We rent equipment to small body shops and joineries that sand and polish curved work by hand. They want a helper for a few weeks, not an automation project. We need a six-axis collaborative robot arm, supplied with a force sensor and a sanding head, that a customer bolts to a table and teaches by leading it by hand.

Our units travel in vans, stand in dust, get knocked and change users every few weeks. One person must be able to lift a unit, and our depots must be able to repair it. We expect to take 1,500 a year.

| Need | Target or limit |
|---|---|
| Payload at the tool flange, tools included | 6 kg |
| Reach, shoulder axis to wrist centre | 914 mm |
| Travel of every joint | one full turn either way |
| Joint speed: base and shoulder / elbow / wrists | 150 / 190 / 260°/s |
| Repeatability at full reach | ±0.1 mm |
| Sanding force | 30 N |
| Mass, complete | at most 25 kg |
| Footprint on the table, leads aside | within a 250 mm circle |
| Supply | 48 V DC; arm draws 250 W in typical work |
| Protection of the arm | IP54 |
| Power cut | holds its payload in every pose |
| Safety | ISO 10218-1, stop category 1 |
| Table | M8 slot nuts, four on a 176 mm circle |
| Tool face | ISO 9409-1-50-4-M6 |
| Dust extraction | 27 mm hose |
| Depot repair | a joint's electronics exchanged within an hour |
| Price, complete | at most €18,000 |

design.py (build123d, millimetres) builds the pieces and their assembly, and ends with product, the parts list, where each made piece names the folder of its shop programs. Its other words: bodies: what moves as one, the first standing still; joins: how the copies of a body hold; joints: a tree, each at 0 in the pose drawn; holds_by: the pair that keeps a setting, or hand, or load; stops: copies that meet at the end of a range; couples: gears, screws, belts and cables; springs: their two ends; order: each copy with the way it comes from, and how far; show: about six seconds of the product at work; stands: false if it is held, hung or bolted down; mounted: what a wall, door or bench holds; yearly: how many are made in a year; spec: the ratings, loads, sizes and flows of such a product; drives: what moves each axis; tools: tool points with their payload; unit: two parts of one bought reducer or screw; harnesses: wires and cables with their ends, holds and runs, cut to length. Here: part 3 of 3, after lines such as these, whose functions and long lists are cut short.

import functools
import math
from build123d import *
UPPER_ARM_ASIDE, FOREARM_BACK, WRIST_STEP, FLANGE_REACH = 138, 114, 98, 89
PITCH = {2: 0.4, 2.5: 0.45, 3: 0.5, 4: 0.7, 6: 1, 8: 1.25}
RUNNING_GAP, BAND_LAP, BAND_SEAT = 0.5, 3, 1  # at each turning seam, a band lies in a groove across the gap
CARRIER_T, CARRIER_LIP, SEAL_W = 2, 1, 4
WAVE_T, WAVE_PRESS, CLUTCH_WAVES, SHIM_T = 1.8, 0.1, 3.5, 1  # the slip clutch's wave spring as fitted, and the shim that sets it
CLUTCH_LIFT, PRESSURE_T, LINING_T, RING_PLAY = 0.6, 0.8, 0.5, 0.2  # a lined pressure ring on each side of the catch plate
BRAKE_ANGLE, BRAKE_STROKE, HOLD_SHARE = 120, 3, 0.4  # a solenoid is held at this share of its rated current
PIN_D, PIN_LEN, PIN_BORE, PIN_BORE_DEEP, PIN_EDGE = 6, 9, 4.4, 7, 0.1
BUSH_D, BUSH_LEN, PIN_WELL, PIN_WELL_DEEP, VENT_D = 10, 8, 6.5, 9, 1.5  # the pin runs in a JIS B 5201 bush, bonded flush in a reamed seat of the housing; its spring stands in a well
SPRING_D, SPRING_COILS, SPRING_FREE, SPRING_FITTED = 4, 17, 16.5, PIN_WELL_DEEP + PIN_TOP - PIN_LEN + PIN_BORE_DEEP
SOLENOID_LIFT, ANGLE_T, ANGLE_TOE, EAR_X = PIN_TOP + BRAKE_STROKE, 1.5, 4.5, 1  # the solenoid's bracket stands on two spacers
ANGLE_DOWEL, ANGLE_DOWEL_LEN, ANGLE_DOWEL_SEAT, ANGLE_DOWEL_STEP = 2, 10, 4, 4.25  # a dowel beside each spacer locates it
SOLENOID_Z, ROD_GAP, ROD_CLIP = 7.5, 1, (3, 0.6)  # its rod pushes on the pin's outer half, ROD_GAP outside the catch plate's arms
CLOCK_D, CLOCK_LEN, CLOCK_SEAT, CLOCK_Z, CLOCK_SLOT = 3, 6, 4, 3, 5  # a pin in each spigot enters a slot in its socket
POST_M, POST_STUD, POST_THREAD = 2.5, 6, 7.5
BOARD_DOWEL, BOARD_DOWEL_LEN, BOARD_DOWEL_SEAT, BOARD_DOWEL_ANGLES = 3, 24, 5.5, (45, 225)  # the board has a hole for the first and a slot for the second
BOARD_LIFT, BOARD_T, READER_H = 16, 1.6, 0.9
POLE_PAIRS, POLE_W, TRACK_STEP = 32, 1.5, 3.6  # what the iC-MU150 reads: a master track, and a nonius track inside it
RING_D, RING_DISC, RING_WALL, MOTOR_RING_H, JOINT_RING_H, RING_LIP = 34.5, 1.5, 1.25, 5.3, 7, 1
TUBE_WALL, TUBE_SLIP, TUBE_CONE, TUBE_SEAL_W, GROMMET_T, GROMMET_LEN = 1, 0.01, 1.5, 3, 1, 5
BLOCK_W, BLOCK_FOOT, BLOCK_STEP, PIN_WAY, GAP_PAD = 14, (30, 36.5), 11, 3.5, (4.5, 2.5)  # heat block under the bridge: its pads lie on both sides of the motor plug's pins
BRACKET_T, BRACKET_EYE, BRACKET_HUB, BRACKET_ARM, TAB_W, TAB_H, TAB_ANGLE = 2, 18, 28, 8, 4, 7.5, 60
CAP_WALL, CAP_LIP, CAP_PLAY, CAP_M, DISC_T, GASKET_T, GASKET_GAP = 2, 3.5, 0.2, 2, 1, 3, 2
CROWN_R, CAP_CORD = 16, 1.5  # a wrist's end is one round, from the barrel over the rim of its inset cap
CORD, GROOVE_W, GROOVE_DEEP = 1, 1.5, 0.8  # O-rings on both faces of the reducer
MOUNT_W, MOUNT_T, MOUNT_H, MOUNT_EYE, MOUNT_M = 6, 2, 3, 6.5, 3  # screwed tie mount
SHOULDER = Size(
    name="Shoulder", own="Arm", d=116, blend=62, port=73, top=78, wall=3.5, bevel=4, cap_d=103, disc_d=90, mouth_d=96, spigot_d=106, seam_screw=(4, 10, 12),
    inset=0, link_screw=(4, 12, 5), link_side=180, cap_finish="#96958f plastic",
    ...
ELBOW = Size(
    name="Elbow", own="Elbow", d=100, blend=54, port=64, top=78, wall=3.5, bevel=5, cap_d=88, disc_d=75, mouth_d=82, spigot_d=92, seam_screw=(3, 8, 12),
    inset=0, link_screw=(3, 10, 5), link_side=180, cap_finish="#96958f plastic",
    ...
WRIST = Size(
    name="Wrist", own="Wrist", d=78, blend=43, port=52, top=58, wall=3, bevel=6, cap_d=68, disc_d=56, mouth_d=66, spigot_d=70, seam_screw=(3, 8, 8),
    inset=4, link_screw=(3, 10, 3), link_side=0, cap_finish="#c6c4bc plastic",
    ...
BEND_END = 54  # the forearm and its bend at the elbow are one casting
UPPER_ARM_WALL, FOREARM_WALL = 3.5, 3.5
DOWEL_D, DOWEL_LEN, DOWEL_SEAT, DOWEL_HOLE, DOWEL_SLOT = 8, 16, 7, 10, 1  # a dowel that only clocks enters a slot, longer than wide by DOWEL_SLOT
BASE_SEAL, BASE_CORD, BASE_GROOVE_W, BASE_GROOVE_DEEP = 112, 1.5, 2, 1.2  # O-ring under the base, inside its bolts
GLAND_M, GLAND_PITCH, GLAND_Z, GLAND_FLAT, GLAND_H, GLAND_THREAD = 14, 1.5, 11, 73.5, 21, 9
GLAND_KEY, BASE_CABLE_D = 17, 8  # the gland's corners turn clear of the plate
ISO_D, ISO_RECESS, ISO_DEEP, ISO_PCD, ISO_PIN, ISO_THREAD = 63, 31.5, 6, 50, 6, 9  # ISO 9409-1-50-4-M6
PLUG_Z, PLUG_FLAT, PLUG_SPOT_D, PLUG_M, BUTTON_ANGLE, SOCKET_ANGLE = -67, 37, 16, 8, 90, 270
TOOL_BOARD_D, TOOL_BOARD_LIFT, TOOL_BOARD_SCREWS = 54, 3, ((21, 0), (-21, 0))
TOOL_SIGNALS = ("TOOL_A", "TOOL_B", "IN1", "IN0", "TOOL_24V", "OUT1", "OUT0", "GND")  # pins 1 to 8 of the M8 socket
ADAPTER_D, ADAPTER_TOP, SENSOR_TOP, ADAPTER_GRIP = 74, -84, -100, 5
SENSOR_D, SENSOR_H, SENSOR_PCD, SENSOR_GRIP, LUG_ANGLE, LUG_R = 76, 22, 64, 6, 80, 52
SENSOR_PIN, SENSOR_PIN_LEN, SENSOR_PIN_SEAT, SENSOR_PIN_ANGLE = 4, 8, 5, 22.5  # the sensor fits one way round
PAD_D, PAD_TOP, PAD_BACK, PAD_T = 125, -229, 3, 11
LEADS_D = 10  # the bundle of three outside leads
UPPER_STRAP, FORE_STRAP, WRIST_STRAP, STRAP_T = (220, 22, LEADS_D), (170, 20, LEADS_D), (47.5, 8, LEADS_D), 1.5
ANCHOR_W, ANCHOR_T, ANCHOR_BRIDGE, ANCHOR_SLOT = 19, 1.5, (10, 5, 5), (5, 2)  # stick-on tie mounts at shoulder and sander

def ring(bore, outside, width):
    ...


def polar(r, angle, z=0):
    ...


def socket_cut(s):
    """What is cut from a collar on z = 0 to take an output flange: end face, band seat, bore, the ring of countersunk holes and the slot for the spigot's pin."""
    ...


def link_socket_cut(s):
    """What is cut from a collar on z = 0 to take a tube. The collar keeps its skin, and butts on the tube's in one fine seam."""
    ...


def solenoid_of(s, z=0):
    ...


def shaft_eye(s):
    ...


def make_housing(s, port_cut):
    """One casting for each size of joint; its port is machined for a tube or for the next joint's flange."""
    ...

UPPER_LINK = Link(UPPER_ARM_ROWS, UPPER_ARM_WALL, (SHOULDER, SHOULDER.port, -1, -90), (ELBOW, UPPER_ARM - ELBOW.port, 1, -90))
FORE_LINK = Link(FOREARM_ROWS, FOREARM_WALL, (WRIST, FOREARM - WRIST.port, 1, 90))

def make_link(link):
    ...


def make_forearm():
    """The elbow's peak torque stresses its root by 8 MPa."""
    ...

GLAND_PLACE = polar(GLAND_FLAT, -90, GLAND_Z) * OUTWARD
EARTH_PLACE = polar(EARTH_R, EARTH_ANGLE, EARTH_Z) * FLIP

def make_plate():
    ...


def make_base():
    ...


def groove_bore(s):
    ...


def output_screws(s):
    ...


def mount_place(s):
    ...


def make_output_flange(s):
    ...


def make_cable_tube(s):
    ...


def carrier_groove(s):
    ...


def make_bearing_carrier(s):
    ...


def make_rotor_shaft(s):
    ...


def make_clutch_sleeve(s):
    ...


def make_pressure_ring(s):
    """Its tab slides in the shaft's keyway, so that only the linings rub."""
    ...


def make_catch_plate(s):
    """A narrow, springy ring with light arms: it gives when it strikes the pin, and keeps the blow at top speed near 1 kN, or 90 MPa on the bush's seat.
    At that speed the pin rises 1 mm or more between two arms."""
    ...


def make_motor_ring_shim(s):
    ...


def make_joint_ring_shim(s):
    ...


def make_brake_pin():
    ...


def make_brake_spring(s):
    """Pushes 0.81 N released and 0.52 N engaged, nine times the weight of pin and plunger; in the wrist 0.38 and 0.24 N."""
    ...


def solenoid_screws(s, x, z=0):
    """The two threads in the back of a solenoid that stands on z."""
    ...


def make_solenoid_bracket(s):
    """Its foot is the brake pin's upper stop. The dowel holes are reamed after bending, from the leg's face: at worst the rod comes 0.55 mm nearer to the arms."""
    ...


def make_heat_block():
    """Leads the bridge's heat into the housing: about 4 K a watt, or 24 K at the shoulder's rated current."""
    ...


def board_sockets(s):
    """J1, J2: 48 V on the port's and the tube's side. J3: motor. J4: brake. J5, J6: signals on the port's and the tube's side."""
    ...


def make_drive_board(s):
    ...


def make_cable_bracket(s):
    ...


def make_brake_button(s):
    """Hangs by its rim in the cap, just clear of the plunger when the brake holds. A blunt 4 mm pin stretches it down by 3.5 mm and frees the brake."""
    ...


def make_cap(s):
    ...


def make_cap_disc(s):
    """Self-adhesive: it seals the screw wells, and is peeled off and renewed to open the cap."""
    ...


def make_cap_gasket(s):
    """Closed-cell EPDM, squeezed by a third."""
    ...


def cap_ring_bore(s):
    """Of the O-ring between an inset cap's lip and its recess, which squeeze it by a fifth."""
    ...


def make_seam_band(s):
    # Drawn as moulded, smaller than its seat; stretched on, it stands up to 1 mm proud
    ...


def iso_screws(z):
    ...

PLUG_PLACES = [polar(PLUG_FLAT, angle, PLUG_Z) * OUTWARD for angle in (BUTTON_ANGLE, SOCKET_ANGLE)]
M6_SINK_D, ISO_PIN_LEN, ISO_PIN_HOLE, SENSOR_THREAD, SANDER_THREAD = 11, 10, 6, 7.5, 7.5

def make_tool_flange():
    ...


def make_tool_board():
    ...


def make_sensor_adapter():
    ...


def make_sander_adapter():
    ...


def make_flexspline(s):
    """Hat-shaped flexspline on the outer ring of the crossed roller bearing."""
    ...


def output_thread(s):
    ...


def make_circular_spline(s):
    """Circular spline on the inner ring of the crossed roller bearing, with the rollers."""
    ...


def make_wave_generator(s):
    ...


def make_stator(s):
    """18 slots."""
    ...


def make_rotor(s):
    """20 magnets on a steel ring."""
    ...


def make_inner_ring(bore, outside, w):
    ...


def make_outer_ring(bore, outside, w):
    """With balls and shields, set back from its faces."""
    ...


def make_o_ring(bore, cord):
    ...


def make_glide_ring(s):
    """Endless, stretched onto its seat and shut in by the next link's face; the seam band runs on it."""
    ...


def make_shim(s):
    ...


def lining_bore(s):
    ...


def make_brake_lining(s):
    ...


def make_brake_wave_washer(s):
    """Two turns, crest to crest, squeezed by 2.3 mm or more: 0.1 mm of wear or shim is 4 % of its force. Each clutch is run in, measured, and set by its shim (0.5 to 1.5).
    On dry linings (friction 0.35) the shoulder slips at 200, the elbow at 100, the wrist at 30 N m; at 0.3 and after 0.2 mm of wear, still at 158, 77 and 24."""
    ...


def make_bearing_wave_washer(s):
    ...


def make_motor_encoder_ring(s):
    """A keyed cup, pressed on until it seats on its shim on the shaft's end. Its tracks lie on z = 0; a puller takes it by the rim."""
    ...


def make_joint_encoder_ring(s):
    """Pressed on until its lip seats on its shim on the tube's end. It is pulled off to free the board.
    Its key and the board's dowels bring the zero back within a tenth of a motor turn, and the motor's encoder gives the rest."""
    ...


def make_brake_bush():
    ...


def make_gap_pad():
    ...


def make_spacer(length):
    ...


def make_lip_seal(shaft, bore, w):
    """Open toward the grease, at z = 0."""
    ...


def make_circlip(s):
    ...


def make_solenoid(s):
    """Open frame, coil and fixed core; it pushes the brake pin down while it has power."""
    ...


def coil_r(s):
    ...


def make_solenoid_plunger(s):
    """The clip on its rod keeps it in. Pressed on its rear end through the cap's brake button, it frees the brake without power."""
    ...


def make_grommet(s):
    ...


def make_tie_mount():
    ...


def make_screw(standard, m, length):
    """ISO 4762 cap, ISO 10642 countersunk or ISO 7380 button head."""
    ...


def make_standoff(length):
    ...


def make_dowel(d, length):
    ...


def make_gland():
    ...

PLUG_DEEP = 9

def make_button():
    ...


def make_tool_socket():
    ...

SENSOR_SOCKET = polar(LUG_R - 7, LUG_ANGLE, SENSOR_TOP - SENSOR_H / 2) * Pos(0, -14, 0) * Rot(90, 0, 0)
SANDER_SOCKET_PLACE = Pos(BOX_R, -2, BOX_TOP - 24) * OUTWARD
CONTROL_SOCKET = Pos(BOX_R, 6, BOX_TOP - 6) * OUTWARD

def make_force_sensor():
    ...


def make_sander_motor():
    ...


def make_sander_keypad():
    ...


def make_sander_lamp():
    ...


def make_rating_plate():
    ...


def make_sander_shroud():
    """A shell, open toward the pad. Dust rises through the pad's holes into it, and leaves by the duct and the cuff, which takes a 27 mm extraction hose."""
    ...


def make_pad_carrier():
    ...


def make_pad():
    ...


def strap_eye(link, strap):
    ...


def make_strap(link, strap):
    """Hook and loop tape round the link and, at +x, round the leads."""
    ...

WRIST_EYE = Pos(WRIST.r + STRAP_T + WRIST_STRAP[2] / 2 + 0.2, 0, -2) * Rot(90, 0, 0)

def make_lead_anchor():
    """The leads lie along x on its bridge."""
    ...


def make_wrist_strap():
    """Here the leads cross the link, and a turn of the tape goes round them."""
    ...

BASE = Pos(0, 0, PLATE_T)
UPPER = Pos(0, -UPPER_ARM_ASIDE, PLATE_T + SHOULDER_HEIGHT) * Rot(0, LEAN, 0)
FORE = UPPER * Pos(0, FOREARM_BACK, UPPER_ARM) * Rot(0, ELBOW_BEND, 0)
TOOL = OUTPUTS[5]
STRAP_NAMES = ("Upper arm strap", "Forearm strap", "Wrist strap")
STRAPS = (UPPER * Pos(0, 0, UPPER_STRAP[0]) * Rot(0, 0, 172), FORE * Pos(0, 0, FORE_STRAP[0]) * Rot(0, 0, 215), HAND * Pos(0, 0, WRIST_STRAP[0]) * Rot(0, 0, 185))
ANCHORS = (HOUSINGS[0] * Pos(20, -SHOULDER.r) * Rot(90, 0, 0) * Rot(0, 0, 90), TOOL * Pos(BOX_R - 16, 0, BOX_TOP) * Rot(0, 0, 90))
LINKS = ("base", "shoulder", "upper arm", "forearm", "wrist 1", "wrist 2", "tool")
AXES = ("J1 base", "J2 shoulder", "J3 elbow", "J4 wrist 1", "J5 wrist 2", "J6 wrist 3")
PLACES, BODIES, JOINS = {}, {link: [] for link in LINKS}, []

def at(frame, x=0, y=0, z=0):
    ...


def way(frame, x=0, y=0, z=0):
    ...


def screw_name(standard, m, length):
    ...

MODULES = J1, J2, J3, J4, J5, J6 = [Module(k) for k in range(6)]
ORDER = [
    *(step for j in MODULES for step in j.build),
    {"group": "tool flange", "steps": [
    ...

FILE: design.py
JOINS += [["Base dowel-1", "Mounting plate-1", "press"], ["Base dowel-2", "Mounting plate-1", "press"], ["Tool dowel-1", "Tool flange-1", "press"],
          ["Sensor dowel-1", "Sensor adapter-1", "press"], ["Rating plate-1", "Tool flange-1", "glue"], ["Lead anchor-1", J1.housing[0], "glue"], ["Lead anchor-2", "Sander motor-1", "glue"],
          ["Upper arm strap-1", "Upper arm-1", "tie"], ["Forearm strap-1", "Forearm-1", "tie"], ["Wrist strap-1", J5.output_seam[-1]["put"][0], "tie"]]

# ================================================================ wiring
# +48V: from the cabinet's contactor, fused there at 15 A, by the arm cable to plugs in the base, then from board to board through each joint's tube (J1 on the port's side, J2 on the tube's).
# It bears shoulder and elbow at their rated points together (13.5 A); the controller paces a move of more axes to this. The elbow board's outlet has a slow 5 A fuse, the tool board's inlet 1 A.
# SAFE: 48 V from the cabinet's stop relay, ahead of the contactor and fused at 1 A. It runs twisted with the RS485 pair (J5 on the port's side, J6 on the tube's), which ends in 120 ohms on the tool board.
# Each drive board makes 12 V (gate drivers) from SAFE, and 5 V (encoder readers) and 3.3 V (controller) from +48V. The tool board makes 3.3 V, and 24 V limited to 1.5 A for its socket.
# Motors: bridge Q1 to Q6, by their own leads to J3. Encoders: readers U1 and U2 face their rings.
# Brakes: from SAFE by the solenoid's leads on J4 to switch Q7, whose shunt lets the controller regulate the current, so that the pull is the same hot or cold.
# One at a time, each is kicked for 0.1 s at 1.4 times its rated current, then held at HOLD_SHARE of it: 1.28 N against the spring's 0.81 (wrist 0.64 against 0.38).
# Holding takes 0.8 W cold and 1.05 W with the coil at 100 C, of 1.25 W that it bears without end (wrist 0.48 and 0.63 of 0.75).
# Sander: +48V from the same contactor, through an 8 A breaker in the cabinet, by its own lead outside the arm (7.3 A). Its control lead carries SAFE, which enables the driver in the sander's box, and its speed.
# The stop button, at the cabinet, halts joints and sander by their motors; 0.5 s later its relay opens SAFE and +48V, whatever the controllers do (stop category 1).
# Turning motors can't feed SAFE, so all seven drivers go dead and the springs lift the brake pins. Only a fault or a power cut lets a pin rise at speed.
# Button and tool socket plug into the tool board. The force sensor (24 V from the cabinet, fused at 1 A) has its own lead outside.
CABLE_WIRE, ARM_WIRE, FOREARM_WIRE, WRIST_WIRE, SIGNAL_WIRE = "AWG14", "AWG16", "AWG20", "AWG22", "AWG26"
ARM_AMPS, WRIST_AMPS = 15, 5
SANDER_AMPS = 7.3
BY_LENGTH = "each lead reaches only its own socket"


class Bus:
    """One of the two harnesses that run side by side through the arm. Where lengths come in pairs, k picks its own."""

    def __init__(bus, k, name, port, tube, aside, nets, cover):
        bus.k, bus.name, bus.port, bus.tube, bus.aside, bus.nets, bus.cover = k, name, port, tube, aside, nets, cover

    def run(bus, *via, cover=None):
        cover = cover if cover == "sleeve" else bus.cover or cover  # both are sleeved where they cross a bracket
        return {"via": [stop[bus.k] if isinstance(stop, tuple) else stop for stop in via], **({"cover": cover} if cover else {})}

    def wires(bus, a, b, size, amps, fused=False):
        """Behind the elbow board's fuse, the 48 V are its net FUSED."""
        return [["FUSED>+48V" if fused and net == "+48V" else net, f"{a}.{pin}", f"{b}.{pin}", f"{SIGNAL_WIRE if bus.k else size} {colour} PTFE flex", load or amps] for pin, (net, colour, load) in enumerate(bus.nets, 1)]


BUSES = POWER, SIGNALS = (Bus(0, "power", "J1", "J2", 1.5, (("GND", "black", None), ("+48V", "red", None)), None),
                          Bus(1, "signals", "J5", "J6", -1.7, (("BUS_A", "white", 0.1), ("BUS_B", "blue", 0.1), ("SAFE", "yellow", 0.2)), "twisted"))


def plug(j, ref, **more):
    return {"board": j.board[0], "ref": ref, **more}


def over(j, ref, x, y):
    """The crest of a lead between a plug and the spot (x, y)."""
    (x0, y0), rise = board_sockets(j.s)[ref], 16 if ref == SIGNALS.port else 30
    return at(j.home, (x0 + x) / 2, (y0 + y) / 2, min(j.s.z_board + rise, j.s.top - DISC_T - CAP_WALL - j.s.bundle / 2 - 0.5))


def through_joint(name, bus, j, ends, holds, runs, wires):
    """Threaded on the bench: from the board's plug over the bracket and down the tube, in which the wires twist, to the tie on the output flange.
    Before that tie a slack coil round the axis shares the twist; its points are (share of the tie's radius, angle, drop)."""
    s, (x, y), beside = j.s, board_sockets(j.s)[bus.tube], j.home * polar(bus.aside, TAB_ANGLE - 90)
    ties = {"bracket": {"tie": j.bracket[0], "at": at(beside, z=s.z_bracket - 2.2), "along": way(j.home, z=-1)},
            "flange": {"tie": j.mount[0], "at": at(j.out * mount_place(s), 0, -bus.aside, MOUNT_H + s.bundle / 2), "along": way(j.out * mount_place(s), x=1)}}
    across = bus.run("tube", s.plug_lead, at(j.home, x / 2, y / 2, s.z_bracket + (s.crest, 6)[bus.k]), "bracket", cover="sleeve")
    coil = [at(j.out * polar(share * s.mount_r + bus.aside, angle, s.z_web - drop)) for share, angle, drop in s.slack_coil]
    down = bus.run("bracket", s.twist_lead, at(beside, z=s.z_tail), at(j.out, 0, bus.aside, s.z_web), *coil, "flange")
    return {"name": f"{name} {bus.name}", "after": j.bracket[0], "ends": {"tube": plug(j, bus.tube, keyed=BY_LENGTH), **ends}, "holds": ties | holds, "runs": [across, down, *runs], "wires": wires}


def port_way(bus, j):
    """From the port, past the board's flat, to its plug."""
    s = j.s
    x, y = s.board_flat + s.bundle + 1.5, board_sockets(s)[bus.port][1] * 0.8
    return [at(j.home, s.sleeve_r + s.bundle, y, s.z_rear + 8), at(j.home, x, y, s.z_board + 8), over(j, bus.port, x, y)]


def port_plug(bus, j, after):
    return plug(j, bus.port, keyed=BY_LENGTH, after=after.group)


def neighbours(name, bus, tube, port, lengths, size, amps):
    return through_joint(name, bus, tube, {"port": port_plug(bus, port, max(tube, port, key=MODULES.index))}, {}, [bus.run("flange", lengths, *port_way(bus, port), "port")], bus.wires("tube", "port", size, amps))


BASE_PLUGS = (("XT60", Pos(36, 0, 9)), ("JST SM 3", Pos(-38, 0, 9)))  # where the arm cable parts from the arm


def base_plug(bus, side, **more):
    kind, place = BASE_PLUGS[bus.k]
    return {"on": "Base-1", "by": kind, "at": at(BASE * place), "out": [0, side, 0], "row": [0, 0, 1], **more}


def arm_cable():
    gland, earth = BASE * GLAND_PLACE, BASE * EARTH_PLACE
    cores = [(net, f"{colour} {size}", load or ARM_AMPS) for bus, size in zip(BUSES, (CABLE_WIRE, SIGNAL_WIRE)) for net, colour, load in bus.nets] + [("PE", f"green-yellow {CABLE_WIRE}", 0)]
    pins = [f"{bus.name}.{pin + 1}" for bus in BUSES for pin in range(len(bus.nets))] + ["earth.1"]
    ends = {"cabinet": {"by": "open", "at": [-135, -217, 5], "out": [0.83, 0.56, 0]}, "strip": {"by": "strip", "at": at(gland, z=-32), "along": way(gland, z=-1)},
            "earth": {"on": "Base-1", "by": "ring M4", "at": at(earth), "out": way(earth, x=-1), "row": way(earth, z=1)}, **{bus.name: base_plug(bus, -1, mates=f"Base {bus.name}.base", fitted_in_place=True) for bus in BUSES}}
    cable = {"kind": "6x0.5 screened black cable", "d": BASE_CABLE_D, "from": "cabinet", "to": "strip", "cores": [[net, str(pin), str(pin), core, amps] for pin, (net, core, amps) in enumerate(cores, 1)]}
    return {"name": "Arm cable", "after": "Cable gland-1", "ends": ends, "holds": {"gland": {"by": "Cable gland-1", "at": at(gland, z=GLAND_H - 6), "along": way(gland, z=-1)}},
            "runs": [["cabinet", 210, [-93, -188, 5], [-42, -166, 8], [-8, -132, 19], "gland", 47, "strip"], ["strip", 90, at(BASE, -8, 0, 3), "earth"], *(bus.run("strip", (51, 55), bus.name) for bus in BUSES)],
            "wires": [[net, f"strip.{k}", pin, f"{core} PTFE flex", amps] for k, ((net, core, amps), pin) in enumerate(zip(cores, pins), 1)], "cables": [cable]}


def base_harness(bus):
    x = BASE_PLUGS[bus.k][1].position.X
    return through_joint("Base", bus, J1, {"base": base_plug(bus, 1, mates=f"Arm cable.{bus.name}", after="@shoulder")}, {},
                         [bus.run("flange", (145, 105), at(BASE, -26, -14, 17), at(BASE, -24, 18, 16), at(BASE, 0.7 * x, 30, 10), "base")], bus.wires("base", "tube", ARM_WIRE, ARM_AMPS))


def tape(bus, copy, frame, link, z):
    return {"by": "tape", "on": copy, "after": f"@{copy[:-2]}", "at": at(frame, 2 * bus.aside, link.radius_at(z) - link.wall - SHOULDER.bundle / 2 - 1, z), "along": way(frame, z=1)}


def upper_arm_harness(bus):
    return {"name": f"Upper arm {bus.name}", "after": "@Upper arm", "ends": {"shoulder": plug(J2, bus.port, keyed=BY_LENGTH), "elbow": port_plug(bus, J3, J3)},
            "holds": {name: tape(bus, "Upper arm-1", UPPER * Rot(0, 0, 180), UPPER_LINK, z) for name, z in (("lower tape", 138), ("upper tape", 282))},
            "runs": [bus.run("shoulder", (150, 145), *port_way(bus, J2)[::-1], "lower tape"), bus.run("lower tape", 149, at(UPPER, -2 * bus.aside, -37, 215), "upper tape", cover="braid"), bus.run("upper tape", (150, 140), *port_way(bus, J3), "elbow")],
            "wires": bus.wires("shoulder", "elbow", ARM_WIRE, 11)}


def forearm_harness(bus):
    in_bend = at(FORE, 2 * bus.aside, WRIST.r - FOREARM_WALL - 4, BEND_END - 10)
    holds = {"bend tape": {"by": "tape", "on": "Forearm-1", "after": "@Forearm", "at": in_bend, "along": way(FORE, y=-0.3, z=1)}, "far tape": tape(bus, "Forearm-1", FORE, FORE_LINK, 285)}
    runs = [bus.run("flange", 100, "bend tape"), bus.run("bend tape", 252, "far tape", cover="braid"), bus.run("far tape", (135, 125), *port_way(bus, J4), "port")]
    return through_joint("Forearm", bus, J3, {"port": port_plug(bus, J4, J4)}, holds, runs, bus.wires("tube", "port", FOREARM_WIRE, WRIST_AMPS, True))

def tool_harness(bus):
    """With a loop that lets the flange be plugged in before it goes on."""
    loop = [at(TOOL * polar(r, angle, WRIST.z_web - drop)) for r, angle, drop in (((26, 10, 6), (28, 30, 9)), ((26, -15, 6), (27, -55, 6)))[bus.k]]
    return through_joint("Tool", bus, J6, {"tool": {"board": "Tool board-1", "ref": ("J1", "J4")[bus.k]}}, {}, [bus.run("flange", (85, 70), *loop, "tool")], bus.wires("tube", "tool", WRIST_WIRE, 1))


def motor_leads(j):
    s = j.s
    x, y = s.board_flat + 2 * s.bundle, board_sockets(s)["J3"][1]
    return {"name": f"{j.axis} motor", "after": j.board[0],
            "ends": {"winding": {"on": j.stator[0], "by": "lead", "at": at(j.home, s.stator_d / 2 - s.rim, 0, s.z_leads), "out": way(j.home, x=1), "row": way(j.home, y=1), "pitch": 2.4}, "plug": plug(j, "J3")},
            "runs": [["winding", s.motor_lead, at(j.home, s.sleeve_r + 1, 0, s.z_leads), at(j.home, s.sleeve_r + 8, y / 2, s.z_leads + 10), at(j.home, x, y, s.z_board + 4), over(j, "J3", x, y), "plug"]],
            "wires": [[phase, f"winding.{pin}", f"plug.{pin}", f"{s.motor_wire} {colour} PTFE flex", s.motor_amps] for pin, (phase, colour) in enumerate(zip("UVW", ("red", "white", "black")), 1)]}


def brake_leads(j):
    s, (volts, watts) = j.s, j.s.coil
    coil, amps = j.home * solenoid_of(s, SOLENOID_Z) * Pos(0, coil_r(s), s.solenoid[0] - 3), round(HOLD_SHARE * watts / volts, 2)
    return {"name": f"{j.axis} brake", "after": j.board[0],
            "ends": {"coil": {"on": j.solenoid[0], "by": "lead", "at": at(coil), "out": way(coil, y=1), "row": way(coil, z=1), "pitch": 1.4}, "plug": plug(j, "J4")},
            "runs": [["coil", s.brake_lead, "plug"]],
            "wires": [["SAFE", "coil.1", "plug.1", "AWG28 red silicone", amps], ["BRAKE", "coil.2", "plug.2", "AWG28 black silicone", amps]]}


def panel_leads(name, place, ref, length, nets, colours):
    return {"name": name, "after": f"{name}-1",
            "ends": {"unit": {"on": f"{name}-1", "by": "lead", "at": at(TOOL * place, z=-PLUG_DEEP), "out": way(TOOL * place, z=-1), "pitch": 0.7}, "plug": {"board": "Tool board-1", "ref": ref, "fitted_in_place": True}},
            "runs": [["unit", length, "plug"]],
            "wires": [[net, f"unit.{pin}", f"plug.{pin}", f"AWG26 {colour} silicone", 1.5 if ref == "J2" and net in ("TOOL_24V", "GND") else 0.1] for pin, (net, colour) in enumerate(zip(nets, colours.split()), 1)]}


# Slack of the outside leads, as (free length, points through which the fitter leads it). Each loop holds what a full turn of its joints winds up, either way.
BASE_LOOP = (870, [-135, -110, 10], [-105, -10, 18], [-70, 80, 20], [-10, 140, 40], [10, 150, 120], [-40, 110, 150], [-70, 60, 80], [-72, 15, 45], [-68, -18, 70])  # it drops on the table behind the plate
SHOULDER_LOOP = (700, [-65, -10, 180], [-55, 75, 195], [10, 125, 180], [75, 70, 165], [35, -40, 200], [-25, -100, 235])  # behind the upper arm
ELBOW_LOOP = (890, [-5, -140, 470], [15, -140, 565], [75, -125, 580], [150, -70, 555], [220, 10, 520], [235, 90, 490], [170, 110, 495], [130, 40, 535], [165, -25, 525])  # its coil lies behind the forearm
WRIST_LOOP = (710, [265, -70, 460], [255, -150, 440], [230, -240, 440], [255, -320, 450], [330, -310, 455], [410, -220, 430])  # it stands out further in front than sanding alone needs
TOOL_LOOP = (520, [470, -50, 420], [490, 50, 385], [550, 100, 330], [600, 50, 295], [570, -10, 280])  # behind the wrist


def tool_leads():
    """The three leads to sander and sensor come from the cabinet over the table, and climb the outside of the arm. They keep together in one bundle"""
    on_tool = lambda copy, by, place, **more: {"on": copy, "by": by, "at": at(TOOL * place), "out": way(TOOL * place, z=1), **more}
    eyes = (STRAPS[0] * Pos(strap_eye(UPPER_LINK, UPPER_STRAP), 0), STRAPS[1] * Pos(strap_eye(FORE_LINK, FORE_STRAP), 0), STRAPS[2] * WRIST_EYE)
    straps = {name: {"by": f"{name}-1", "at": at(eye), "along": way(eye, z=1)} for name, eye in zip(STRAP_NAMES, eyes)}
    ties = {name: {"tie": f"Lead anchor-{k}", "at": at(place, z=ANCHOR_BRIDGE[2] + LEADS_D / 2), "along": way(place, x=1)} for k, (name, place) in enumerate(zip(("shoulder tie", "sander tie"), ANCHORS), 1)}
    return {"name": "Outside leads",
            "ends": {"cabinet": {"by": "open", "at": [-150, -215, 5], "out": [0.1, 1, 0.05]},
                     "sander": on_tool("Sander motor-1", "M12 power 4", SANDER_SOCKET_PLACE * Pos(0, 0, 4), exit=way(TOOL, y=0.87, z=0.5)),
                     "control": on_tool("Sander motor-1", "M8 3", CONTROL_SOCKET * Pos(0, 0, 3), exit=way(TOOL, y=1)),
                     "sensor": on_tool("Force sensor-1", "M8 4", SENSOR_SOCKET * Pos(0, 0, 3))},
            "holds": straps | ties,
            "runs": [["cabinet", *BASE_LOOP, "shoulder tie", *SHOULDER_LOOP, "Upper arm strap", *ELBOW_LOOP, "Forearm strap", *WRIST_LOOP, "Wrist strap", *TOOL_LOOP, "sander tie"],
                     ["sander tie", 125, at(TOOL, 58, 40, -125), at(TOOL, 85, 58, -125), "sander"],
                     ["sander tie", 80, at(TOOL, 70, 36, -138), "control"],
                     ["sander tie", 180, at(TOOL, 70, 28, -118), at(TOOL, 100, 25, -100), at(TOOL, 105, 50, -90), at(TOOL, 80, 40, -105), "sensor"]],
            "cables": [{"kind": "2x0.75 yellow robot cable", "d": 5.6, "from": "cabinet", "to": "sander", "cores": [["+48V", "1", "1", "brown", SANDER_AMPS], ["GND", "3", "3", "blue", SANDER_AMPS]]},
                       {"kind": "3x0.14 black robot cable", "d": 3.5, "from": "cabinet", "to": "control", "cores": [["SAFE", "2", "1", "brown", 0.1], ["SIGNAL_GND", "5", "3", "blue", 0.1], ["SPEED", "4", "4", "black", 0.1]]},
                       {"kind": "4x0.14 screened black robot cable", "d": 4, "from": "cabinet", "to": "sensor", "amps": 0.2}]}


HARNESSES = [
    arm_cable(),
    *(harness for bus in BUSES for harness in (
        base_harness(bus),
        neighbours("Shoulder", bus, J2, J1, (80, 75), ARM_WIRE, ARM_AMPS),
        upper_arm_harness(bus),
        forearm_harness(bus),
        neighbours("Wrist 1", bus, J4, J5, 60, WRIST_WIRE, 4.4),
        neighbours("Wrist 2", bus, J5, J6, 60, WRIST_WIRE, 2.6),
        tool_harness(bus))),
    *(leads(j) for j in MODULES for leads in (motor_leads, brake_leads)),
    panel_leads("Guiding button", PLUG_PLACES[0], "J3", 21, ("GUIDE", "LAMP", "GND"), "white blue black"),
    panel_leads("Tool socket", PLUG_PLACES[1], "J2", 24, TOOL_SIGNALS, "white brown green yellow grey pink blue red"),
    tool_leads()]


# ================================================================ parts list
def made(name, material, finish, **more):
    return {name: {"folder": name.lower().replace(" ", "_"), "material": material, "finish": finish, **more}}


def bought(name, what, material=None, finish=None, grams=None, **more):
    given = {"bought": what, "material": material, "finish": finish, "grams": grams, **more}
    return {name: {key: value for key, value in given.items() if value is not None}}


def threads(places, m, depth, male=False, pitch=None):
    return [{"male": male, "d": m, "pitch": pitch or PITCH[m], "from": at(place), "to": at(place, z=-depth)} for place in places]


WHITE, CAST, BAR = "#f1f2f0 paint", "aluminium A356", "aluminium 6061-T6"  # the castings are treated to T6 before machining, with no step of its own
STRIP = "stainless spring steel 301"
# Screws are 12.9 (countersunk and button heads 10.9) and go in with threadlocker; those in the plastic caps have a nylon patch.
SCREWS = [(4762, 2, 3), (4762, 2, 5), (4762, 2.5, 10), (4762, 2.5, 12), (4762, 2.5, 16), (4762, 3, 10), (4762, 3, 12), (4762, 3, 25), (4762, 3, 30), (4762, 4, 8), (4762, 4, 12), (4762, 4, 30),
          (4762, 6, 12), (4762, 8, 20), (10642, 3, 8), (10642, 3, 10), (10642, 4, 10), (10642, 4, 12), (7380, 2.5, 6), (7380, 3, 3), (7380, 3, 5), (7380, 4, 10)]
WAVE_WASHER = "wave spring washer {} x {}, {} waves, sheet {}, free height {}, {} N as fitted"
SANDER = "robot sanding head with brushless motor and driver with enable input, 48 V 350 W, 10000 rpm, pad 125 mm"


def size_pieces(s):
    reducer = f"high-torque strain wave reducer, hat unit {s.gear} with lip-sealed crossed roller bearing, {s.ratio} to 1, {s.gear_mean} N m mean, {s.peak} N m peak"
    motor = f"frameless torque motor {s.stator_d} x {s.stack}, bore {s.rotor_bore}, 48 V, {s.motor_nm} N m at {s.motor_amps} A"
    cap_seal = bought(f"{s.name} cap O-ring", f"ORING {cap_ring_bore(s)}x{CAP_CORD}") if s.inset else made(f"{s.name} cap gasket", "foam", "#96958f rubber")
    return (made(f"{s.name} housing", CAST, WHITE) | made(f"{s.name} output flange", BAR, "aluminium") | made(f"{s.name} cable tube", "alloy steel 42CrMo4", "steel")
            | made(f"{s.name} bearing carrier", BAR, "aluminium") | made(f"{s.name} rotor shaft", "alloy steel 42CrMo4", "steel")
            | made(f"{s.name} cap", "PC-ABS", s.cap_finish) | made(f"{s.name} cap disc", "PC", "#f1f2f0 plastic")
            | cap_seal | made(f"{s.name} seam band", "silicone", "#f1f2f0 plastic") | made(f"{s.name} brake button", "silicone", "#d8a21c rubber")
            | bought(f"{s.name} flexspline", reducer, "alloy steel", "grey steel", s.gear_grams[0])
            | bought(f"{s.name} circular spline", reducer, "bearing steel", "bright steel", s.gear_grams[1], threads=threads([place * Pos(0, 0, -s.web) for place in output_screws(s)], s.out_screw[0], output_thread(s)))
            | bought(f"{s.name} wave generator", reducer, "alloy steel", "bright steel", s.gear_grams[2])
            | bought(f"{s.name} stator", motor, "laminated silicon steel and copper", "copper", s.motor_grams[0])
            | bought(f"{s.name} rotor", motor, "steel ring with neodymium magnets", "nickel", s.motor_grams[1])
            | bought(f"{s.name} glide ring", f"endless PTFE guide ring {2 * s.glide_r:g} x {2 * s.band_r:g} x {BAND_LAP - RUNNING_GAP}", "PTFE", "white plastic")
            | bought(f"{s.name} O-ring", f"ORING {groove_bore(s)}x{CORD}") | bought(f"{s.name} carrier O-ring", f"ORING {carrier_groove(s)}x{CORD}")
            | made(f"{s.own} drive board", "FR4", "green")
            | bought(f"{s.own} brake wave washer", "two-turn crest-to-crest " + WAVE_WASHER.format(lining_bore(s), s.clutch_d, *s.brake_wave), "spring steel", "blackened steel", flexible=True))


def kit_pieces(s):
    (tail, outside, _), (solenoid, spring), tracks = s.tail_bearing, s.brake_names, f"nonius tracks of {POLE_PAIRS} and {POLE_PAIRS - 1} pole pairs, poles {POLE_W} wide"
    release = "open-frame push solenoid {} V {} W at 25 % duty, frame {} x {} x {}, plain plunger, no spring, {} N at 3 mm, {} N closed".format(*s.coil, *s.solenoid, *s.pull)
    pieces = (made(f"{s.kit} catch plate", "spring steel", "blackened steel") | made(f"{s.kit} cable bracket", "structural steel S355", "zinc steel")
              | made(f"{s.kit} solenoid bracket", "stainless steel 304", "steel") | made(spring, "spring steel", "steel")
              | made(f"{s.kit} clutch sleeve", BAR, "aluminium") | made(f"{s.kit} pressure ring", STRIP, "steel")
              | made(f"{s.kit} motor ring shim", STRIP, "steel") | made(f"{s.kit} joint ring shim", STRIP, "steel")
              | bought(f"{s.kit} brake lining", f"dry friction lining {lining_bore(s)} x {s.clutch_d} x {LINING_T}, resin-bonded, friction 0.3 to 0.4 on steel", "phenolic laminate", "#5a4632 plastic")
              | bought(solenoid, release, "steel and copper", "zinc steel", s.solenoid_grams[0], threads=threads(solenoid_screws(s, s.coil_axis), s.solenoid_screw[0], s.yoke))
              | bought(f"{solenoid} plunger", release, "steel", "steel", s.solenoid_grams[1])
              | bought(f"{s.kit} lip seal", f"rotary shaft seal {s.rotor_bore} x {s.seal_d} x {SEAL_W}, NBR", "rubber NBR", "black rubber")
              | bought(f"{s.kit} tube seal", f"rotary shaft seal {s.tube_d} x {s.tube_seal_d} x {TUBE_SEAL_W}, NBR", "rubber NBR", "black rubber")
              | bought(f"{s.kit} bearing wave washer", WAVE_WASHER.format(shaft_eye(s), outside - 0.4, *s.bearing_wave), "spring steel", "blackened steel", flexible=True)
              | bought(f"{s.kit} circlip", f"shaft circlip DIN 471 {tail} x {s.clip_t}, groove {s.clip_groove} x {s.clip_t + 0.1:g}", "spring steel", "blackened steel", flexible=True)
              | bought(f"{s.kit} shim", f"shim ring {tail} x {s.shim_d} x {SHIM_T}, steel, DIN 988", "steel", "steel")
              | bought(f"{s.kit} motor encoder ring", f"axial magnetic encoder ring {RING_D} x {tail} N5 on a keyed press-on cup, {tracks}", "stainless steel 430", "blackened steel")
              | bought(f"{s.kit} joint encoder ring", f"axial magnetic encoder ring {RING_D} x {s.tube_d} P5 on a keyed hub, {tracks}", "stainless steel 430", "blackened steel")
              | bought(f"{s.kit} grommet", f"rubber grommet sleeve for a {s.tube_d - 2 * TUBE_WALL} mm bore", "rubber", "black rubber"))
    clearances = "", "", " C3"  # the shaft's tail and the encoder's cup both press on the tube's bearing
    for number, clearance, (bore, outside, width) in zip(s.bearing_names, clearances, (s.nose_bearing, s.tail_bearing, s.tube_bearing)):
        for part in ("inner", "outer"):
            pieces |= bought(f"Bearing {number} {part} ring", f"thin section ball bearing {number}{clearance}, {bore} x {outside} x {width}", "bearing steel", "bright steel")
    return pieces


def all_pieces():
    pieces = (size_pieces(SHOULDER) | size_pieces(ELBOW) | size_pieces(WRIST) | kit_pieces(SHOULDER) | kit_pieces(WRIST)
              | made("Mounting plate", BAR, "aluminium") | made("Base", BAR, "aluminium") | made("Upper arm", CAST, WHITE) | made("Forearm", CAST, WHITE)
              | made("Base joint housing", CAST, WHITE) | made("Wrist 1 housing", CAST, WHITE)
              | made("Tool flange", BAR, "aluminium") | made("Tool board", "FR4", "green") | made("Sensor adapter", BAR, "aluminium") | made("Sander adapter", BAR, "aluminium")
              | made("Brake pin", "alloy steel 42CrMo4", "steel") | made("Heat block", "aluminium 6063-T6", "aluminium")
              | bought("Brake bush", f"hardened headless guide bush JIS B 5201 {PIN_D} x {BUSH_D} x {BUSH_LEN}", "hardened steel", "bright steel")
              | bought("Solenoid dowel", f"ISO2338 {ANGLE_DOWEL}x{ANGLE_DOWEL_LEN}") | bought("Board dowel", f"ISO2338 {BOARD_DOWEL}x{BOARD_DOWEL_LEN}")
              | bought("Gap pad", f"self-adhesive soft thermal gap pad {GAP_PAD[0]} x {BLOCK_W} x {GAP_PAD[1]}, insulating, conductivity 6", "silicone", "grey rubber")
              | bought("Solenoid spacer", f"spacer sleeve 2.7 x 5 x {SOLENOID_LIFT}", "aluminium", "aluminium") | bought("Board spacer", f"spacer sleeve 2.7 x 5 x {TOOL_BOARD_LIFT}", "aluminium", "aluminium")
              | bought("Tie mount", "screw-on cable tie mount for M3, heat-stabilised", "PA6", "white plastic")
              | bought("Lead anchor", f"self-adhesive cable tie mount {ANCHOR_W} x {ANCHOR_W}, acrylic adhesive", "PA6", "white plastic")
              | bought("Rating plate", "self-adhesive aluminium foil label", "aluminium", "#a5a5a0 paint")
              | bought("Clocking pin", f"ISO2338 {CLOCK_D}x{CLOCK_LEN}") | bought("Sensor dowel", f"ISO2338 {SENSOR_PIN}x{SENSOR_PIN_LEN}")
              | bought("Base dowel", f"ISO2338 {DOWEL_D}x{DOWEL_LEN}") | bought("Tool dowel", f"ISO2338 {ISO_PIN}x{ISO_PIN_LEN}") | bought("Earth washer", "ISO7089 M4")
              | bought("Base O-ring", f"ORING {BASE_SEAL}x{BASE_CORD}")
              | bought("Cable gland", f"EMC screw gland M{GLAND_M} x {GLAND_PITCH} for {BASE_CABLE_D} mm cable, {GLAND_KEY} across flats, nickel-plated, IP68", "brass", "nickel", 23, threads=threads([Pos(0, 0, 0)], GLAND_M, 6, True, GLAND_PITCH))
              | bought("Guiding button", "sealed momentary push button M8 x 1 with blue LED and leads, 24 V 0.1 A", "stainless steel 304", "#7fc4f5 plastic", 4, threads=threads([Pos(0, 0, 0)], PLUG_M, PLUG_DEEP, True, 1))
              | bought("Tool socket", "circular connector M8, 8 pins, panel socket with leads and sealing ring, 30 V 1.5 A", "brass", "nickel", 6, threads=threads([Pos(0, 0, 0)], PLUG_M, PLUG_DEEP, True, 1))
              | bought("Force sensor", "six-axis force and torque sensor 500 N, 24 V, ISO 9409-1-50-4-M6", "aluminium", "black paint", 260, threads=threads(iso_screws(SENSOR_TOP - SENSOR_H), 6, ISO_THREAD))
              | bought("Sander motor", SANDER, "aluminium", "aluminium", 950) | bought("Sander shroud", SANDER, "PA6", "black plastic", 110)
              | bought("Sander keypad", SANDER, "PC", "black plastic", 2) | bought("Sander lamp", SANDER, "PC", "#7fc4f5 plastic", 0.5)
              | bought("Pad carrier", SANDER, "PA6-GF30", "#e6e0d2 plastic", 90) | bought("Sanding pad", SANDER, "foam", "#74442f plastic", 40)
              | bought("Upper arm strap", "hook and loop strap 22 mm", "fabric", "#45474d plastic", 8) | bought("Forearm strap", "hook and loop strap 20 mm", "fabric", "#45474d plastic", 6)
              | bought("Wrist strap", "hook and loop strap 8 mm", "fabric", "#5c5e63 plastic", 3))
    for length in (BOARD_LIFT, SHOULDER.cap_post, ELBOW.cap_post):
        pieces |= bought(f"Standoff {length}", f"male-female hexagon standoff M2.5 x {length} + {POST_STUD}, 5 across flats, brass", "brass", "brass",
                         threads=threads([Pos(0, 0, 0)], POST_M, POST_STUD, True) + threads([Pos(0, 0, length)], POST_M, POST_STUD))
    for standard, m, length in SCREWS:
        pieces |= bought(screw_name(standard, m, length), f"ISO{standard} M{m}x{length}")
    return pieces


def copies(piece, shape):
    return [place * shape for place in PLACES[piece]]


if __name__ == "__main__":
    assembly = Compound(children=[
        *copies("Mounting plate", make_plate()),  # Mounting plate
        *copies("Base", make_base()),  # Base
        *copies("Upper arm", make_link(UPPER_LINK)),  # Upper arm
        *copies("Forearm", make_forearm()),  # Forearm
        *copies("Base joint housing", make_housing(SHOULDER, socket_cut)),  # Base joint housing
        *copies("Shoulder housing", make_housing(SHOULDER, link_socket_cut)),  # Shoulder housing
        *copies("Shoulder cap", make_cap(SHOULDER)),  # Shoulder cap
        *copies("Shoulder cap disc", make_cap_disc(SHOULDER)),  # Shoulder cap disc
        *copies("Shoulder brake button", make_brake_button(SHOULDER)),  # Shoulder brake button
        *copies("Shoulder cap gasket", make_cap_gasket(SHOULDER)),  # Shoulder cap gasket
        *copies("Shoulder seam band", make_seam_band(SHOULDER)),  # Shoulder seam band
        *copies("Shoulder output flange", make_output_flange(SHOULDER)),  # Shoulder output flange
        *copies("Shoulder cable tube", make_cable_tube(SHOULDER)),  # Shoulder cable tube
        *copies("Shoulder bearing carrier", make_bearing_carrier(SHOULDER)),  # Shoulder bearing carrier
        *copies("Shoulder rotor shaft", make_rotor_shaft(SHOULDER)),  # Shoulder rotor shaft
        *copies("Shoulder stator", make_stator(SHOULDER)),  # Shoulder stator
        *copies("Shoulder rotor", make_rotor(SHOULDER)),  # Shoulder rotor
        *copies("Shoulder flexspline", make_flexspline(SHOULDER)),  # Shoulder flexspline
        *copies("Shoulder circular spline", make_circular_spline(SHOULDER)),  # Shoulder circular spline
        *copies("Shoulder wave generator", make_wave_generator(SHOULDER)),  # Shoulder wave generator
        *copies("Shoulder O-ring", make_o_ring(groove_bore(SHOULDER), CORD)),  # Shoulder O-ring
        *copies("Shoulder carrier O-ring", make_o_ring(carrier_groove(SHOULDER), CORD)),  # Shoulder carrier O-ring
        *copies("Shoulder glide ring", make_glide_ring(SHOULDER)),  # Shoulder glide ring
        *copies("Elbow housing", make_housing(ELBOW, link_socket_cut)),  # Elbow housing
        *copies("Elbow cap", make_cap(ELBOW)),  # Elbow cap
        *copies("Elbow cap disc", make_cap_disc(ELBOW)),  # Elbow cap disc
        *copies("Elbow brake button", make_brake_button(ELBOW)),  # Elbow brake button
        *copies("Elbow cap gasket", make_cap_gasket(ELBOW)),  # Elbow cap gasket
        *copies("Elbow seam band", make_seam_band(ELBOW)),  # Elbow seam band
        *copies("Elbow output flange", make_output_flange(ELBOW)),  # Elbow output flange
        *copies("Elbow cable tube", make_cable_tube(ELBOW)),  # Elbow cable tube
        *copies("Elbow bearing carrier", make_bearing_carrier(ELBOW)),  # Elbow bearing carrier
        *copies("Elbow rotor shaft", make_rotor_shaft(ELBOW)),  # Elbow rotor shaft
        *copies("Elbow stator", make_stator(ELBOW)),  # Elbow stator
        *copies("Elbow rotor", make_rotor(ELBOW)),  # Elbow rotor
        *copies("Elbow flexspline", make_flexspline(ELBOW)),  # Elbow flexspline
        *copies("Elbow circular spline", make_circular_spline(ELBOW)),  # Elbow circular spline
        *copies("Elbow wave generator", make_wave_generator(ELBOW)),  # Elbow wave generator
        *copies("Elbow O-ring", make_o_ring(groove_bore(ELBOW), CORD)),  # Elbow O-ring
        *copies("Elbow carrier O-ring", make_o_ring(carrier_groove(ELBOW), CORD)),  # Elbow carrier O-ring
        *copies("Elbow glide ring", make_glide_ring(ELBOW)),  # Elbow glide ring
        *copies("Elbow drive board", make_drive_board(ELBOW)),  # Elbow drive board
        *copies("Elbow brake wave washer", make_brake_wave_washer(ELBOW)),  # Elbow brake wave washer
        *copies("Wrist 1 housing", make_housing(WRIST, link_socket_cut)),  # Wrist 1 housing
        *copies("Wrist housing", make_housing(WRIST, socket_cut)),  # Wrist housing
        *copies("Wrist cap", make_cap(WRIST)),  # Wrist cap
        *copies("Wrist cap disc", make_cap_disc(WRIST)),  # Wrist cap disc
        *copies("Wrist brake button", make_brake_button(WRIST)),  # Wrist brake button
        *copies("Wrist cap O-ring", make_o_ring(cap_ring_bore(WRIST), CAP_CORD)),  # Wrist cap O-ring
        *copies("Wrist seam band", make_seam_band(WRIST)),  # Wrist seam band
        *copies("Wrist output flange", make_output_flange(WRIST)),  # Wrist output flange
        *copies("Wrist cable tube", make_cable_tube(WRIST)),  # Wrist cable tube
        *copies("Wrist bearing carrier", make_bearing_carrier(WRIST)),  # Wrist bearing carrier
        *copies("Wrist rotor shaft", make_rotor_shaft(WRIST)),  # Wrist rotor shaft
        *copies("Wrist stator", make_stator(WRIST)),  # Wrist stator
        *copies("Wrist rotor", make_rotor(WRIST)),  # Wrist rotor
        *copies("Wrist flexspline", make_flexspline(WRIST)),  # Wrist flexspline
        *copies("Wrist circular spline", make_circular_spline(WRIST)),  # Wrist circular spline
        *copies("Wrist wave generator", make_wave_generator(WRIST)),  # Wrist wave generator
        *copies("Wrist O-ring", make_o_ring(groove_bore(WRIST), CORD)),  # Wrist O-ring
        *copies("Wrist carrier O-ring", make_o_ring(carrier_groove(WRIST), CORD)),  # Wrist carrier O-ring
        *copies("Wrist glide ring", make_glide_ring(WRIST)),  # Wrist glide ring
        *copies("Arm catch plate", make_catch_plate(SHOULDER)),  # Arm catch plate
        *copies("Arm cable bracket", make_cable_bracket(SHOULDER)),  # Arm cable bracket
        *copies("Arm drive board", make_drive_board(SHOULDER)),  # Arm drive board
        *copies("Arm solenoid bracket", make_solenoid_bracket(SHOULDER)),  # Arm solenoid bracket
        *copies("Arm lip seal", make_lip_seal(SHOULDER.rotor_bore, SHOULDER.seal_d, SEAL_W)),  # Arm lip seal
        *copies("Arm tube seal", make_lip_seal(SHOULDER.tube_d, SHOULDER.tube_seal_d, TUBE_SEAL_W)),  # Arm tube seal
        *copies("Arm circlip", make_circlip(SHOULDER)),  # Arm circlip
        *copies("Arm grommet", make_grommet(SHOULDER)),  # Arm grommet
        *copies("Arm shim", make_shim(SHOULDER)),  # Arm shim
        *copies("Arm clutch sleeve", make_clutch_sleeve(SHOULDER)),  # Arm clutch sleeve
        *copies("Arm pressure ring", make_pressure_ring(SHOULDER)),  # Arm pressure ring
        *copies("Arm brake lining", make_brake_lining(SHOULDER)),  # Arm brake lining
        *copies("Arm motor ring shim", make_motor_ring_shim(SHOULDER)),  # Arm motor ring shim
        *copies("Arm joint ring shim", make_joint_ring_shim(SHOULDER)),  # Arm joint ring shim
        *copies("Arm brake wave washer", make_brake_wave_washer(SHOULDER)),  # Arm brake wave washer
        *copies("Arm bearing wave washer", make_bearing_wave_washer(SHOULDER)),  # Arm bearing wave washer
        *copies("Arm motor encoder ring", make_motor_encoder_ring(SHOULDER)),  # Arm motor encoder ring
        *copies("Arm joint encoder ring", make_joint_encoder_ring(SHOULDER)),  # Arm joint encoder ring
        *copies("Bearing 6707 inner ring", make_inner_ring(*SHOULDER.nose_bearing)),  # Bearing 6707 inner ring
        *copies("Bearing 6707 outer ring", make_outer_ring(*SHOULDER.nose_bearing)),  # Bearing 6707 outer ring
        *copies("Bearing 6806 inner ring", make_inner_ring(*SHOULDER.tail_bearing)),  # Bearing 6806 inner ring
        *copies("Bearing 6806 outer ring", make_outer_ring(*SHOULDER.tail_bearing)),  # Bearing 6806 outer ring
        *copies("Bearing 6803 inner ring", make_inner_ring(*SHOULDER.tube_bearing)),  # Bearing 6803 inner ring
        *copies("Bearing 6803 outer ring", make_outer_ring(*SHOULDER.tube_bearing)),  # Bearing 6803 outer ring
        *copies("Wrist catch plate", make_catch_plate(WRIST)),  # Wrist catch plate
        *copies("Wrist cable bracket", make_cable_bracket(WRIST)),  # Wrist cable bracket
        *copies("Wrist drive board", make_drive_board(WRIST)),  # Wrist drive board
        *copies("Wrist solenoid bracket", make_solenoid_bracket(WRIST)),  # Wrist solenoid bracket
        *copies("Wrist lip seal", make_lip_seal(WRIST.rotor_bore, WRIST.seal_d, SEAL_W)),  # Wrist lip seal
        *copies("Wrist tube seal", make_lip_seal(WRIST.tube_d, WRIST.tube_seal_d, TUBE_SEAL_W)),  # Wrist tube seal
        *copies("Wrist circlip", make_circlip(WRIST)),  # Wrist circlip
        *copies("Wrist grommet", make_grommet(WRIST)),  # Wrist grommet
        *copies("Wrist shim", make_shim(WRIST)),  # Wrist shim
        *copies("Wrist clutch sleeve", make_clutch_sleeve(WRIST)),  # Wrist clutch sleeve
        *copies("Wrist pressure ring", make_pressure_ring(WRIST)),  # Wrist pressure ring
        *copies("Wrist brake lining", make_brake_lining(WRIST)),  # Wrist brake lining
        *copies("Wrist motor ring shim", make_motor_ring_shim(WRIST)),  # Wrist motor ring shim
        *copies("Wrist joint ring shim", make_joint_ring_shim(WRIST)),  # Wrist joint ring shim
        *copies("Wrist brake wave washer", make_brake_wave_washer(WRIST)),  # Wrist brake wave washer
        *copies("Wrist bearing wave washer", make_bearing_wave_washer(WRIST)),  # Wrist bearing wave washer
        *copies("Wrist motor encoder ring", make_motor_encoder_ring(WRIST)),  # Wrist motor encoder ring
        *copies("Wrist joint encoder ring", make_joint_encoder_ring(WRIST)),  # Wrist joint encoder ring
        *copies("Bearing 6705 inner ring", make_inner_ring(*WRIST.nose_bearing)),  # Bearing 6705 inner ring
        *copies("Bearing 6705 outer ring", make_outer_ring(*WRIST.nose_bearing)),  # Bearing 6705 outer ring
        *copies("Bearing 6701 inner ring", make_inner_ring(*WRIST.tube_bearing)),  # Bearing 6701 inner ring
        *copies("Bearing 6701 outer ring", make_outer_ring(*WRIST.tube_bearing)),  # Bearing 6701 outer ring
        *copies("Brake pin", make_brake_pin()),  # Brake pin
        *copies("Brake bush", make_brake_bush()),  # Brake bush
        *copies("Brake spring", make_brake_spring(SHOULDER)),  # Brake spring
        *copies("Solenoid", make_solenoid(SHOULDER)),  # Solenoid
        *copies("Solenoid plunger", make_solenoid_plunger(SHOULDER)),  # Solenoid plunger
        *copies("Wrist brake spring", make_brake_spring(WRIST)),  # Wrist brake spring
        *copies("Wrist solenoid", make_solenoid(WRIST)),  # Wrist solenoid
        *copies("Wrist solenoid plunger", make_solenoid_plunger(WRIST)),  # Wrist solenoid plunger
        *copies("Heat block", make_heat_block()),  # Heat block
        *copies("Gap pad", make_gap_pad()),  # Gap pad
        *copies("Clocking pin", make_dowel(CLOCK_D, CLOCK_LEN)),  # Clocking pin
        *copies("Solenoid dowel", make_dowel(ANGLE_DOWEL, ANGLE_DOWEL_LEN)),  # Solenoid dowel
        *copies("Board dowel", make_dowel(BOARD_DOWEL, BOARD_DOWEL_LEN)),  # Board dowel
        *copies("Solenoid spacer", make_spacer(SOLENOID_LIFT)),  # Solenoid spacer
        *copies("Board spacer", make_spacer(TOOL_BOARD_LIFT)),  # Board spacer
        *copies("Tie mount", make_tie_mount()),  # Tie mount
        *copies("Standoff 16", make_standoff(BOARD_LIFT)),  # Standoff 16
        *copies("Standoff 32", make_standoff(SHOULDER.cap_post)),  # Standoff 32
        *copies("Standoff 42", make_standoff(ELBOW.cap_post)),  # Standoff 42
        *copies("Base O-ring", make_o_ring(BASE_SEAL, BASE_CORD)),  # Base O-ring
        *copies("Base dowel", make_dowel(DOWEL_D, DOWEL_LEN)),  # Base dowel
        *copies("Tool dowel", make_dowel(ISO_PIN, ISO_PIN_LEN)),  # Tool dowel
        *copies("Earth washer", ring(4.3, 9, 0.8)),  # Earth washer
        *copies("Cable gland", make_gland()),  # Cable gland
        *copies("Tool flange", make_tool_flange()),  # Tool flange
        *copies("Tool board", make_tool_board()),  # Tool board
        *copies("Guiding button", make_button()),  # Guiding button
        *copies("Tool socket", make_tool_socket()),  # Tool socket
        *copies("Rating plate", make_rating_plate()),  # Rating plate
        *copies("Sensor adapter", make_sensor_adapter()),  # Sensor adapter
        *copies("Sensor dowel", make_dowel(SENSOR_PIN, SENSOR_PIN_LEN)),  # Sensor dowel
        *copies("Force sensor", make_force_sensor()),  # Force sensor
        *copies("Sander adapter", make_sander_adapter()),  # Sander adapter
        *copies("Sander motor", make_sander_motor()),  # Sander motor
        *copies("Sander keypad", make_sander_keypad()),  # Sander keypad
        *copies("Sander lamp", make_sander_lamp()),  # Sander lamp
        *copies("Sander shroud", make_sander_shroud()),  # Sander shroud
        *copies("Pad carrier", make_pad_carrier()),  # Pad carrier
        *copies("Sanding pad", make_pad()),  # Sanding pad
        *copies("Upper arm strap", make_strap(UPPER_LINK, UPPER_STRAP)),  # Upper arm strap
        *copies("Forearm strap", make_strap(FORE_LINK, FORE_STRAP)),  # Forearm strap
        *copies("Wrist strap", make_wrist_strap()),  # Wrist strap
        *copies("Lead anchor", make_lead_anchor()),  # Lead anchor
        *copies("Cap screw M2x3", make_screw(4762, 2, 3)),  # Cap screw M2x3
        *copies("Cap screw M2x5", make_screw(4762, 2, 5)),  # Cap screw M2x5
        *copies("Cap screw M2.5x10", make_screw(4762, 2.5, 10)),  # Cap screw M2.5x10
        *copies("Cap screw M2.5x12", make_screw(4762, 2.5, 12)),  # Cap screw M2.5x12
        *copies("Cap screw M2.5x16", make_screw(4762, 2.5, 16)),  # Cap screw M2.5x16
        *copies("Cap screw M3x10", make_screw(4762, 3, 10)),  # Cap screw M3x10
        *copies("Cap screw M3x12", make_screw(4762, 3, 12)),  # Cap screw M3x12
        *copies("Cap screw M3x25", make_screw(4762, 3, 25)),  # Cap screw M3x25
        *copies("Cap screw M3x30", make_screw(4762, 3, 30)),  # Cap screw M3x30
        *copies("Cap screw M4x8", make_screw(4762, 4, 8)),  # Cap screw M4x8
        *copies("Cap screw M4x12", make_screw(4762, 4, 12)),  # Cap screw M4x12
        *copies("Cap screw M4x30", make_screw(4762, 4, 30)),  # Cap screw M4x30
        *copies("Cap screw M6x12", make_screw(4762, 6, 12)),  # Cap screw M6x12
        *copies("Cap screw M8x20", make_screw(4762, 8, 20)),  # Cap screw M8x20
        *copies("Countersunk screw M3x8", make_screw(10642, 3, 8)),  # Countersunk screw M3x8
        *copies("Countersunk screw M3x10", make_screw(10642, 3, 10)),  # Countersunk screw M3x10
        *copies("Countersunk screw M4x10", make_screw(10642, 4, 10)),  # Countersunk screw M4x10
        *copies("Countersunk screw M4x12", make_screw(10642, 4, 12)),  # Countersunk screw M4x12
        *copies("Button screw M2.5x6", make_screw(7380, 2.5, 6)),  # Button screw M2.5x6
        *copies("Button screw M3x3", make_screw(7380, 3, 3)),  # Button screw M3x3
        *copies("Button screw M3x5", make_screw(7380, 3, 5)),  # Button screw M3x5
        *copies("Button screw M4x10", make_screw(7380, 4, 10)),  # Button screw M4x10
    ])

product = {
    "name": "Six-axis collaborative robot arm, 6 kg, with force sensor and sanding head",
    "yearly": 1500,
    "pieces": all_pieces(),

    "bodies": BODIES,
    "joins": JOINS,
    "joints": [
        *({"name": j.axis, "type": "hinge", "on": LINKS[k], "moves": LINKS[k + 1], "at": at(j.home), "axis": way(j.home, z=1), "range": [-360, 360]} for k, j in enumerate(MODULES)),
        *({"name": j.rotor_body, "type": "hinge", "on": j.case, "moves": j.rotor_body, "at": at(j.home), "axis": way(j.home, z=1)} for j in MODULES),
        *({"name": j.clutch_body, "type": "hinge", "on": j.rotor_body, "moves": j.clutch_body, "at": at(j.home, z=j.s.z_catch), "axis": way(j.home, z=1), "holds_by": j.linings[1:] + j.catch} for j in MODULES),
        # The brakes are drawn released; without power each spring lifts its pin between the catch plate's arms.
        *({"name": j.brake_body, "type": "slide", "on": j.case, "moves": j.brake_body, "at": at(j.pin_place), "axis": way(j.home, z=1), "range": [0, BRAKE_STROKE]} for j in MODULES),
        {"name": "pad", "type": "hinge", "on": "tool", "moves": "pad", "at": at(TOOL, z=PAD_TOP), "axis": way(TOOL, z=1)}],
    "stops": [{"joint": j.brake_body, "at": end, "between": pair} for j in MODULES for end, pair in ((0, j.plunger + j.solenoid), (BRAKE_STROKE, j.pin + j.angle))],
    "springs": [{"copy": j.spring[0], "from": [j.case, at(j.pin_place, z=-PIN_WELL_DEEP)], "to": [j.brake_body, at(j.pin_place, z=SPRING_FITTED - PIN_WELL_DEEP)]} for j in MODULES],
    # With the flexspline held, the circular spline turns the rotor's way, at the reducer's ratio plus one.
    "couples": [{"follows": j.rotor_body, "drive": j.axis, "ratio": (j.s.ratio + 1) * (1 if j.case == LINKS[k] else -1), "between": j.cam + (j.spline if j.case == LINKS[k] else j.flexspline), "unit": True}
                for k, j in enumerate(MODULES)],
    "drives": [*({"joint": j.axis, "by": j.stator + j.rotor, "rated": j.s.rated, "peak": j.s.peak, "speed": j.s.speed, "brake": True} for j in MODULES),
               {"joint": "pad", "by": ["Sander motor-1", "Pad carrier-1"], "rated": 0.33, "peak": 0.7, "speed": 60000}],
    "tools": [{"on": "Tool flange-1", "at": at(TOOL, z=-FLANGE_REACH), "payload_kg": 6}],
    "harnesses": HARNESSES,
    "order": ORDER,
    "show": [{"move": {**dict(zip(AXES, pose)), "pad": 900 * (k + 1)}, "seconds": seconds} for k, (pose, seconds) in enumerate([
        ((25, 10, 16, 22, -20, 35), 1.4), ((12, -12, 22, 23, 7, 0), 1.4), ((-20, -14, 23, 4, 20, -30), 1.5), ((-20, 2, -4, -12, 20, -30), 1.1), ((0, 0, 0, 0, 0, 0), 1.1)])],
    "stands": False,
    "mounted": ["Mounting plate-1"],
    "spec": {"grams": 20400, "volts": 48, "watts": 250, "ip": 54, "mates": [["Tool flange-1", "PCD 50"], ["Base-1", "PCD 132"]],
             "loads": [{"on": "Tool flange-1", "newtons": 60, "way": [0, 0, -1], "at": at(TOOL, z=-FLANGE_REACH)}]},
}
